We sell spare parts for packing robots online, mostly to small lines that pick filled film bags and flow packs. We need a set of vacuum suction cups that a line technician can fit straight from the parcel.

1. A set holds two complete cups, ready to screw in, and one spare of the part that wears. The spare must be told from the others at a glance. We expect to sell 20,000 sets a year.
2. Nominal size across the sealing lip is 55 mm, which our customers' pick programs are set for.
3. Each cup is rated for a 25 N pull at 0.6 bar below atmosphere. It carries 1.2 kg at rest with a safety factor of 2, and lifts it at up to 5 m/s². On a leaking line it must still hold 1.2 kg at 0.3 bar.
4. Pack tops vary by 15 mm in height and lean by up to 10 degrees, sometimes both at once. The goods must not be pressed with more than 20 N.
5. The gripper has G1/4 ports to ISO 228-1, 12 mm deep, countersunk to 13.5 mm at most, in a flat face 22 mm across. They take up to 5 N m. The joint must seal without tape or paste.
6. From the gripper's face to the free lip there is room for 75 mm.
7. The air passage must be at least 5 mm across everywhere.
8. A complete cup is fitted with a common hand tool. The worn part is changed by hand, with the rest left in the gripper.
9. Packs come warm from the sealer, up to 80 °C; rooms go down to 0 °C. Cups are washed daily with mild detergent.
10. A set weighs no more than 120 g. Nothing small may lie loose in the parcel, and the cups must regain their shape after a month packed.

# The design

## What the pack asks of the cup

At rest, 1.2 kg weighs 1.2 × 9.81 = 11.8 N, or 23.5 N with the factor of 2. That fits the 25 N rating. Lifted at 5 m/s² it pulls 1.2 × 14.8 = 17.8 N, which leaves a factor of 1.4.

The harder demands are on shape. The cup must shorten by 15 mm and lean by 10° under a light push, yet not cave in at 0.6 bar.

## Taking up height and lean

A flat cup on a sprung plunger could take up the height. It adds a sliding joint that must be sealed and washed, and it doesn't lean. A bellows does both in one piece and returns by itself.

The number of folds follows from room and stroke. Folds stand at a 10.5 mm pitch with 2.1 mm flanks, so a flank that lies flat gives up about 5.25 − 2.1 = 3.15 mm. The lowest flank thickens toward the bowl, to about 2.8 mm on average, and gives up about 2.4 mm. The topmost flank is the stiff shoulder and gives little. The lip adds about 4 mm as it flattens.

| Folds | Free flanks | Stroke before the folds touch | Gripper face to lip |
|---|---|---|---|
| 2 | 3 | about 12.7 mm: too short | 57.5 mm |
| **3** | 5 | about 19 mm | 68 mm |
| 4 | 7 | about 25 mm | 78.5 mm: too long |

Three folds it is. Squashed right home, with about 33 N, the cup shortens by about 24 mm. At 15 mm of stroke the folds have used about 11 of their 15 mm. The other 4 mm, at a flank radius of 19.2 mm, allows atan(4/19.2) = 12° of lean.

## Folds that close without caving in

The crests are 40 mm across and the throats 21 mm. The folds act as a piston about 27 mm across, an estimate close to the mean of the throat and the 31.5 mm hollow in each crest. Its area is 573 mm², which gives 34 N at 0.6 bar and 17 N at 0.3 bar.

Strength isn't the limit: 25 N over the thinnest valley, from 21 to 24.8 mm across, is 25/137 = 0.18 MPa, where such silicone breaks at several MPa. Stability is, so rubber goes where it works as a hoop:

- Each crest ends in a square rim 2.3 mm high and is solid for 4.2 mm.
- Each throat between folds has an upright band inside. The valley wall there is 1.9 mm.
- The conical shoulder holds the top fold round, and a thick bowl holds the lowest.

A flank of 1.5 mm would have (1.5/2.1)³ = 36% of the bending stiffness, so I don't trade wall for a softer push.

## A lip for film

The lip is 55 mm across and tapers from 1.0 mm at its root to 0.6 mm near the edge, so that it follows film. It hangs from a 43 mm ring on the bowl, which keeps it from being drawn into the throat.

## Rubber that comes off by hand

Rubber bonded to the metal would hold well, but then the whole cup is thrown away. A hose clamp needs a tool. I choose a barb.

The neck's 9.5 mm bore stretches by 10% over a 10.5 mm spigot and seals there. A 12.5 mm barb catches under a ledge 5.5 mm deep. At twice the rated pull the ledge carries 50 N on a ring from 10.5 to 12.5 mm, or 50/36 = 1.4 MPa.

The spigot is 7 mm long. The extra 1.5 mm lets the dragged rubber clear the barb and spring in behind it. The price is that a hard pull can draw the neck up to 1.5 mm off the collar, still sealed on the spigot.

## Sealing and tightening in the port

A loose washer can get lost in the parcel. A 12 × 1.5 mm O-ring instead lies in a recess 1.2 mm deep in the collar, held captive by the 13.16 mm thread. The port's face squeezes it by 0.3 mm, or 20%, and the collar then seats metal on metal.

Tightening to 4 N m clamps with about 4/(0.2 × 0.01316) = 1,520 N. The collar's seat, from 15.7 to 17.2 mm across, bears about 40 MPa. The relief under the thread, 11.2 mm outside and 6 mm inside, carries 1,520/70 = 22 MPa.

With the cup on, the collar lies in a 5 mm slot above a wider neck, a poor place for a spanner. So the barb's end has a socket for a 6 mm hexagon key, which reaches it straight through the throats. It needs 58 mm of reach. Two 17 mm flats serve while the cup is off.

## Materials and processes

Silicone keeps its softness from 0 to 80 °C and recovers well after long pressing. Polyurethane resists tearing better, but soft grades creep when warm. I take a tear-resistant silicone of 50 Shore A.

Brass would make each fitting about 2.8 cm³ × 8.5 = 24 g and the set about 130 g, over the limit. Aluminium makes it 8 g.

| Piece | Per set | Material | Process |
|---|---|---|---|
| Blue cup | 2 | silicone | pressed and cured in a hot mould |
| Red cup, the spare | 1 | silicone | same mould, other colour |
| Fitting | 2 | aluminium 6061-T4, nickel-plated | cold-headed, thread-rolled, turned |
| O-ring | 2 | NBR | bought |

**Cups, 60,000 a year.** The mould has two side halves, a top plate and a one-piece core. A split core would leave seams inside. The cup is blown off the core, so the 21 mm throat must stretch over the 31.5 mm crests, by 50%. That ties throat and hollow together. The side halves leave a ridge 0.1 mm high, which stops short of the lip's edge and the neck's face.

**Fittings, 40,000 a year.** Turned from 19 mm bar, about 65% of the metal would become chips. Heading forms the collar, socket and recess. The lathe then cuts the ends, relief, bore and barb.

## Assembly and service

1. Slide the O-ring over a cone that covers the thread and into its recess.
2. Stand the cup on a hollow peg, 19 mm outside and 14 mm inside, which bears on the flat underside of the neck.
3. Wet the barb and push it in until the collar meets the neck.
4. Test for leaks, then pull with 50 N.

In service the rubber is pulled off, and the wetted barb takes the new one, pushed on by the neck or with a thumb inside. There are no cables, and the gripper brings its own vacuum line.

## Check against the brief

| Need | Verdict |
|---|---|
| Two cups and a spare, told apart | Met: blue and red |
| 55 mm lip | Met |
| 25 N at 0.6 bar | 34 N by piston area; to be tested for roundness |
| 1.2 kg at rest, factor of 2 | 23.5 N against the 25 N rating; to be tested with it |
| 1.2 kg lifted at 5 m/s² | 17.8 N, factor 1.4; to be tested |
| 1.2 kg at 0.3 bar | 17 N against 11.8 N; to be tested on film |
| 15 mm and 10° together | About 12° left at 15 mm; to be tested |
| Push under 20 N | Not shown: about 17 N estimated without lean, more with it. The push at 15 mm and 10° together must be worked out, then tested; above 20 N the folds must be made softer, and checked again for caving in |
| G1/4 port, 5 N m, no tape | Fits, with a 10 mm threaded end and 4 N m; seal to be tested |
| 75 mm room | Met: 68 mm, or 69.5 mm with the neck drawn off the collar |
| 5 mm air passage | Met: 6 mm |
| Common tool; change by hand | 6 mm key reaches; hand forces to be tested |
| 0 to 80 °C, daily washing | Materials suit; to be tested |
| 120 g | Met by estimate: 100 g |
| No loose small parts | Met: the 13.16 mm thread holds the 12 mm O-ring, and only the 55 mm spare is loose |
| Shape after a month packed | To be tested |

Weak spots that stay open:

- Near 25 N the open folds may go slightly out of round. At about 33 N I expect them to be pulled open, so the rating has little to spare. The load at which they cave in must be worked out before release, and the crest rims thickened if it falls short.
- Wet, I expect the barb to hold 50 to 55 N, barely more than the 50 N pull test. If cups slip off in that test, a wider barb or a stiffer ledge must add to the hold.
- A user who wants the factor of 2 on top of 5 m/s² must stay at 25/(2 × 14.8) = 0.84 kg.
- Under vacuum the cup draws the pack up by roughly 19 mm, which the pick program must allow for. Whether the customers' programs can is a question for the buyer.
- Limp film may pucker under the lip. Only trials on real bags will show how much leaks; too much calls for a thinner lip.

design.py (build123d, millimetres) builds the pieces and their assembly, and ends with product, the parts list, where each made piece names the folder of its shop programs. Its other words: bodies: what moves as one, the first standing still; joins: how the copies of a body hold; joints: a tree, each at 0 in the pose drawn; holds_by: the pair that keeps a setting, or hand, or load; loose: taken away before the rest moves; springs: their two ends; order: each copy with the way it comes from, and how far; show: about six seconds of the product at work; part_of: the larger machine; yearly: how many are made in a year; spec: the ratings, loads, sizes and flows of such a product; turn: leaves its place by turning; tools: tool points with their payload.

FILE: design.py
"""Multi-bellows vacuum cup for bags, 55 mm: two blue cups on G1/4 fittings and a bare red spare."""
import math

from build123d import *


# ---- Cup: tear-resistant silicone of 50 Shore A. Heights count from the edge of the lip.
CUP_H = 63
LIP_D = 55
LIP_EDGE = 0.4  # the lip ends in a small square rim
LIP_LAND = 0.5  # flat under the rim
LIP_ROOT_D = 42  # inside, where the lip meets the funnel
LIP_ROOT_Z = 4.5
FUNNEL_D = 34  # inside, where the funnel steepens toward the throat
FUNNEL_Z = 7.5
FUNNEL_END_Z = 14  # the funnel runs into the first throat; the thick bowl holds the lowest fold round
RING_D = 43  # stiff ring of the bowl, which carries the lip
RING_FOOT_Z = 5.4
RING_TOP_Z = 10
RING_R = 3
FOLDS = 3
FOLD_PITCH = 10.5
FIRST_CREST_Z = 22.5
CREST_D = 40
RIM_H = 2.3  # each crest ends in a square rim
RIM_STEP = 0.8  # by which the rim stands out from its flanks
RIM_R = 0.5
BOWL_TOP_D = 27  # where the bowl would meet the lowest fold without the radius
VALLEY_D = 23  # likewise between the folds
FOLD_R = 0.8
WALL = 2.1  # of the flanks; the solid crests and the throats' upright bands are hoops against caving in
THROAT_D = 21  # inside each valley; it stretches by half to come off the mould's core
THROAT_R = 1.5
HOLLOW_R = 1  # inside each crest
SHOULDER_D = 30  # the shoulder is hollowed a little at this circle
SHOULDER_Z = 48.8
SHOULDER_R = 12
VAULT_Z = 46.3  # inside the shoulder, which is a stiff cone that holds the top fold round
VAULT_R = 4
NECK_D = 24.4
NECK_H = 9.5
NECK_FOOT_R = 3
NECK_EDGE_R = 1.2
NECK_BORE = 9.5
MOUTH_R = 0.8  # leads the barb in
LEDGE_DEPTH = 5.5  # the barb catches under this ledge
BARB_ROOM_D = 14.5
ROOF_DEPTH = 11  # flat underside of the neck, on which a peg or a thumb bears while the barb goes in
ROOF_D = 20
ROOF_R = 0.5  # at the corners of the roof and of the barb's room
SEAM_H = 0.1  # low ridge where the mould's side halves meet; it stays off the sealing faces
SEAM_W = 0.8
SEAM_ROOT = 0.4  # how deep the ridge's section lies in the wall

CRESTS = [FIRST_CREST_Z + k * FOLD_PITCH for k in range(FOLDS)]
VALLEYS = [z - FOLD_PITCH / 2 for z in CRESTS]
FLANK_D = CREST_D - 2 * RIM_STEP
FLANK = math.atan2(FOLD_PITCH - RIM_H, FLANK_D - VALLEY_D)
HOLLOW_D = VALLEY_D - 2 * WALL / math.sin(FLANK) + FOLD_PITCH / math.tan(FLANK)  # inner flanks, to their sharp corner
THROAT_H = FOLD_PITCH - (HOLLOW_D - THROAT_D) * math.tan(FLANK)  # upright band between two inner flanks

# ---- Fitting: nickel-plated aluminium. Heights count from the face that bears on the neck.
THREAD_D = 13.157  # ISO 228-1 G1/4 A, for the gripper's port; its turns are drawn plain
THREAD_PITCH = 1.337
THREAD_L = 10  # from the collar's seat to the end; five turns engage, and are tightened to 4 N m
THREAD_CHAMFER = 1
RELIEF_D = 11.2  # under the port's crests (11.445), so that the collar seats and squeezes the O-ring
RELIEF_W = 1.5  # takes away the unfinished first turn of the rolled thread
RELIEF_LIFT = 0.2  # the relief starts just clear of the seat; this step lies in the port's countersink
SHANK_D = THREAD_D - 0.65 * THREAD_PITCH  # blank of the rolled thread; in the recess it backs the O-ring against the vacuum
COLLAR_D = 19
COLLAR_H = 5
COLLAR_CHAMFER = 0.9
FLATS = 17  # two flats for a 17 mm spanner, while the cup is off
RECESS_D = 15.7  # the O-ring fills it to 83%
RECESS_DEPTH = 1.2  # the port's face squeezes the O-ring by 20%
AIR_BORE = 6
BORE_CHAMFER = 0.5
SOCKET_AF = 6.1  # ISO 4762 socket for a 6 mm hexagon key, which reaches it straight through the fitted cup
SOCKET_DEPTH = 8
SOCKET_MOUTH_D = 7.2  # countersink that leads the key in
SPIGOT_D = 10.5  # stretches the neck's bore by 10%, which seals it
SPIGOT_L = 7  # longer than the neck's bore, so that the dragged ledge clears the barb and springs in behind it
SPIGOT_ROOT_R = 0.5
BARB_D = 12.5  # goes in with 20 N wet or 80 N dry, and holds twice the rated pull even when wet
BARB_L = 6
BARB_LAND = 0.6
BARB_ANGLE = 20  # lead-in; its tip is smaller than the neck's bore, and pilots it
EDGE_BREAK = 0.2  # on the barb and under the collar, so that neither cuts the rubber

TOP_Z = COLLAR_H + THREAD_L
RECESS_Z = COLLAR_H - RECESS_DEPTH
RELIEF_Z = COLLAR_H + RELIEF_LIFT
THREAD_Z = RELIEF_Z + RELIEF_W
TIP_Z = -SPIGOT_L - BARB_L
TIP_D = BARB_D - 2 * (BARB_L - BARB_LAND) * math.tan(math.radians(BARB_ANGLE))

# ---- O-ring: NBR, 70 Shore A
O_RING_BORE = 12
O_RING_CORD = 1.5

# ---- Ratings
STROKE = 24  # pushed right home, with about 33 N; the first 6 take 4 N. The rated vacuum draws it 22, or 19 with the payload
TILT = 20  # each way, shared among the folds; less as they near the end of the stroke
VACUUM_BAR = 0.6  # the folds bear it without caving in, open or shut, up to the rated pull; the payload lifts from 0.22 bar
PULL_N = 25  # at that vacuum; the folds work as a piston 27 across, which gives 34 N, and the lip holds more
PAYLOAD_KG = 1.2  # at rest, the rated pull with a safety factor of 2; lifted at 5 m/s2 it asks 18 N

UPRIGHT_AT, UPRIGHT_SEAM, UPRIGHT_FLATS = (-67, 0), 112, -35
UPTURNED_AT, UPTURNED_SEAM, UPTURNED_FLATS = (61, -12), 98, -72
SPARE_AT, SPARE_SEAM = (2, -84), 80
OVERALL_H = CUP_H + TOP_Z


def cup_outside():
    """Corners (radius, height, fillet) of the outer face, from the lip's rim up to the neck's foot."""
    corners = [(LIP_D / 2, LIP_EDGE, 0), (RING_D / 2, RING_FOOT_Z, FOLD_R), (RING_D / 2, RING_TOP_Z, RING_R)]
    for valley, crest in zip(VALLEYS, CRESTS):
        corners += [
            ((BOWL_TOP_D if valley == VALLEYS[0] else VALLEY_D) / 2, valley, FOLD_R),
            (FLANK_D / 2, crest - RIM_H / 2, RIM_R),
            (CREST_D / 2, crest - RIM_H / 2, RIM_R),
            (CREST_D / 2, crest + RIM_H / 2, RIM_R),
            (FLANK_D / 2, crest + RIM_H / 2, RIM_R),
        ]
    return corners + [(SHOULDER_D / 2, SHOULDER_Z, SHOULDER_R), (NECK_D / 2, CUP_H - NECK_H, NECK_FOOT_R)]


def cup_inside():
    """Corners of the inner face, from the lip's land up to the mouth of the neck's bore."""
    corners = [(LIP_D / 2 - LIP_LAND, 0, 0), (LIP_ROOT_D / 2, LIP_ROOT_Z, 0), (FUNNEL_D / 2, FUNNEL_Z, 0)]
    for valley, crest in zip(VALLEYS, CRESTS):
        corners += [
            (THROAT_D / 2, FUNNEL_END_Z if valley == VALLEYS[0] else valley - THROAT_H / 2, THROAT_R),
            (THROAT_D / 2, valley + THROAT_H / 2, THROAT_R),
            (HOLLOW_D / 2, crest, HOLLOW_R),
        ]
    return corners + [
        (THROAT_D / 2, VAULT_Z, VAULT_R),
        (ROOF_D / 2, CUP_H - ROOF_DEPTH, ROOF_R),
        (BARB_ROOM_D / 2, CUP_H - ROOF_DEPTH, ROOF_R),
        (BARB_ROOM_D / 2, CUP_H - LEDGE_DEPTH, ROOF_R),
        (NECK_BORE / 2, CUP_H - LEDGE_DEPTH, 0),
        (NECK_BORE / 2, CUP_H, MOUTH_R),
    ]


def half_section(corners):
    """A closed outline in the XZ plane through corners (radius, height, fillet)."""
    with BuildSketch(Plane.XZ) as section:
        Polygon(*[(r, z) for r, z, _ in corners], align=None)
        for r, z, radius in corners:
            if radius:
                fillet(section.vertices().sort_by_distance((r, z, 0))[0], radius)
    return section.sketch


def make_cup():
    """Lip, bowl, three folds, shoulder and neck in one moulding."""
    wall = half_section([(LIP_D / 2, 0, 0), *cup_outside(), (NECK_D / 2, CUP_H, NECK_EDGE_R), *cup_inside()[::-1]])
    # The seam follows the outside from lip to neck; its section leans back into the wall on both sides.
    lip, ring, *rest = cup_outside()
    start = Vector(lip[:2]) + (Vector(ring[:2]) - Vector(lip[:2])).normalized() * SEAM_W
    line = [(start.X, start.Y, 0), ring, *rest, (NECK_D / 2, CUP_H - NECK_EDGE_R - SEAM_H, 0)]
    back = [(r - SEAM_ROOT, z, f) for r, z, f in line[::-1] if r != CREST_D / 2]
    seam = half_section([(r + SEAM_H, z, f) for r, z, f in line] + back)
    with BuildPart() as cup:
        revolve(wall, Axis.Z)
        with BuildPart(mode=Mode.PRIVATE) as ridge:
            extrude(seam, SEAM_W, dir=(-SEAM_H, SEAM_W / 2, 0))
            mirror(about=Plane.XZ)
        with PolarLocations(0, 2):
            add(ridge.part)
    return cup.part


def make_fitting():
    """Barb with a hexagon socket, spigot, collar with the O-ring's recess, relief and G1/4 thread, round one air bore."""
    body = half_section([
        (0, TIP_Z, 0),
        (TIP_D / 2, TIP_Z, 0),
        (BARB_D / 2, -SPIGOT_L - BARB_LAND, 0),
        (BARB_D / 2, -SPIGOT_L, EDGE_BREAK),
        (SPIGOT_D / 2, -SPIGOT_L, 0),
        (SPIGOT_D / 2, 0, SPIGOT_ROOT_R),
        (COLLAR_D / 2, 0, EDGE_BREAK),
        (COLLAR_D / 2, COLLAR_H - COLLAR_CHAMFER, 0),
        (COLLAR_D / 2 - COLLAR_CHAMFER, COLLAR_H, 0),
        (RECESS_D / 2, COLLAR_H, 0),
        (RECESS_D / 2, RECESS_Z, 0),
        (SHANK_D / 2, RECESS_Z, 0),
        (SHANK_D / 2, RELIEF_Z, 0),
        (RELIEF_D / 2, RELIEF_Z, 0),
        (RELIEF_D / 2, THREAD_Z, 0),
        (SHANK_D / 2, THREAD_Z, 0),
        (THREAD_D / 2, THREAD_Z + (THREAD_D - SHANK_D) / 2, 0),
        (THREAD_D / 2, TOP_Z - THREAD_CHAMFER, 0),
        (THREAD_D / 2 - THREAD_CHAMFER, TOP_Z, 0),
        (0, TOP_Z, 0),
    ])
    with BuildPart() as fitting:
        revolve(body, Axis.Z)
        with BuildSketch():  # spanner flats
            with GridLocations(0, FLATS + COLLAR_D, 1, 2):
                Rectangle(COLLAR_D, COLLAR_D)
        extrude(amount=COLLAR_H, mode=Mode.SUBTRACT)
        with BuildSketch(Plane.XY.offset(TIP_Z)):  # socket
            RegularPolygon(SOCKET_AF / 2, 6, major_radius=False)
        extrude(amount=SOCKET_DEPTH, mode=Mode.SUBTRACT)
        with Locations(Plane((0, 0, TIP_Z), z_dir=(0, 0, -1))):  # air bore
            CounterSinkHole(AIR_BORE / 2, SOCKET_MOUTH_D / 2, counter_sink_angle=90)
        chamfer(fitting.faces().sort_by(Axis.Z)[-1].inner_wires()[0].edges(), BORE_CHAMFER)
    return fitting.part


def make_o_ring():
    with BuildPart() as ring:
        Torus((O_RING_BORE + O_RING_CORD) / 2, O_RING_CORD / 2)
    return ring.part


if __name__ == "__main__":
    cup, fitting, o_ring = make_cup(), make_fitting(), make_o_ring()
    on_neck = Pos(0, 0, CUP_H)
    in_recess = Pos(0, 0, CUP_H + RECESS_Z + O_RING_CORD / 2)
    upside_down = Pos(0, 0, OVERALL_H) * Rot(0, 180, 0)
    assembly = Compound(children=[
        Location((*UPRIGHT_AT, 0), (0, 0, UPRIGHT_SEAM)) * cup,  # Blue cup-1
        Location((*UPRIGHT_AT, 0), (0, 0, UPRIGHT_FLATS)) * on_neck * fitting,  # Fitting-1
        Location((*UPRIGHT_AT, 0)) * in_recess * o_ring,  # O-ring-1
        Location((*UPTURNED_AT, 0), (0, 0, UPTURNED_SEAM)) * upside_down * cup,  # Blue cup-2
        Location((*UPTURNED_AT, 0), (0, 0, UPTURNED_FLATS)) * upside_down * on_neck * fitting,  # Fitting-2
        Location((*UPTURNED_AT, 0)) * upside_down * in_recess * o_ring,  # O-ring-2
        Location((*SPARE_AT, 0), (0, 0, SPARE_SEAM)) * cup,  # Red cup-1
    ])

UP, DOWN = [0, 0, 1], [0, 0, -1]

product = {
    "name": "Multi-bellows vacuum cups for bags, 55 mm, G1/4",
    "yearly": 20000,
    "part_of": "vacuum gripper of a pick-and-place robot",
    "pieces": {
        "Blue cup": {"folder": "cup", "material": "silicone", "finish": "translucent #6aa8e0 silicone"},
        "Red cup": {"folder": "cup", "material": "silicone", "finish": "#d80e16 silicone"},
        "Fitting": {"folder": "fitting", "material": "aluminium 6061-T4", "finish": "nickel"},
        "O-ring": {"bought": f"ORING {O_RING_BORE}x{O_RING_CORD}", "material": "rubber NBR", "finish": "black rubber"},
    },
    "bodies": {
        "ground": ["Blue cup-1", "Blue cup-2", "Fitting-2", "O-ring-2"],
        "gripper end": ["Fitting-1", "O-ring-1"],
        "spare": ["Red cup-1"],
    },
    "joins": [
        ["Fitting-1", "Blue cup-1", "snap"],
        ["Fitting-2", "Blue cup-2", "snap"],
        ["O-ring-1", "Fitting-1", "snap"],
        ["O-ring-2", "Fitting-2", "snap"],
    ],
    # No motor drives it: the vacuum and the work close and tilt the folds, and they spring back.
    "joints": [
        # The folds bend in every direction, and end the stroke by touching
        {"name": "bellows", "type": "turn-slide", "on": "ground", "moves": "gripper end", "at": [*UPRIGHT_AT, CRESTS[1]],
         "axis": DOWN, "about": [0, 1, 0], "range": {"slide": [0, STROKE], "turn": [-TILT, TILT]}, "holds_by": "load"},
        {"name": "take spare", "type": "slide", "on": "ground", "moves": "spare", "at": [*SPARE_AT, 0],
         "axis": UP, "range": [0, CUP_H], "loose": True},
    ],
    # The spring is the cup's own folds, between its bowl, which the lip holds on the work, and its neck on the barb
    "springs": [{"copy": "Blue cup-1", "from": ["ground", [*UPRIGHT_AT, RING_TOP_Z]], "to": ["gripper end", [*UPRIGHT_AT, CUP_H + TIP_Z]]}],
    "tools": [{"on": "Blue cup-1", "at": [*UPRIGHT_AT, 0], "payload_kg": PAYLOAD_KG}],
    # The barb is wetted, and a hollow peg 19 across reaches through the folds and bears under the neck; the peg is a tool
    "order": [
        {"put": ["Blue cup-1", "Red cup-1"]},
        {"group": "upright fitting", "steps": [{"put": ["Fitting-1"]}, {"put": ["O-ring-1"], "from": UP, "travel": TOP_Z}]},
        {"put": ["@upright fitting"], "from": UP, "travel": TOP_Z},
        {"group": "upturned cup", "steps": [
            {"put": ["Fitting-2"]},
            {"put": ["O-ring-2"], "from": DOWN, "travel": TOP_Z},
            {"put": ["Blue cup-2"], "from": UP, "travel": TOP_Z},
        ]},
        {"put": ["@upturned cup"], "from": UP, "travel": TOP_Z},
    ],
    # The cup is set on the pack, follows its tilt, closes under vacuum, holds, is vented and springs back.
    "show": [
        {"move": {"bellows.slide": STROKE / 4}, "seconds": 0.6},
        {"move": {"bellows.turn": TILT}, "seconds": 0.9},
        {"move": {"bellows.turn": -TILT}, "seconds": 1.4},
        {"move": {"bellows.turn": 0}, "seconds": 0.7},
        {"move": {"bellows.slide": STROKE}, "seconds": 0.8},
        {"move": {"bellows.slide": STROKE}, "seconds": 0.8},
        {"move": {"bellows.slide": 0}, "seconds": 0.8},
    ],
    "spec": {
        "grams": 100,
        "mates": [["Fitting-1", "G1/4"], ["Fitting-2", "G1/4"]],
        "loads": [{"on": "Blue cup-2", "newtons": PULL_N, "way": UP}],
        # Air is drawn from the lip through folds and fitting; ejector, valve and filter belong to the gripper.
        "flows": [
            {"of": "air", "bar": -VACUUM_BAR, "in": [*UPRIGHT_AT, LIP_ROOT_Z], "out": [*UPRIGHT_AT, OVERALL_H - 1], "bore": 5.5},
            {"of": "air", "bar": -VACUUM_BAR, "in": [*UPTURNED_AT, OVERALL_H - LIP_ROOT_Z], "out": [*UPTURNED_AT, 1], "bore": 5.5},
        ],
    },
}
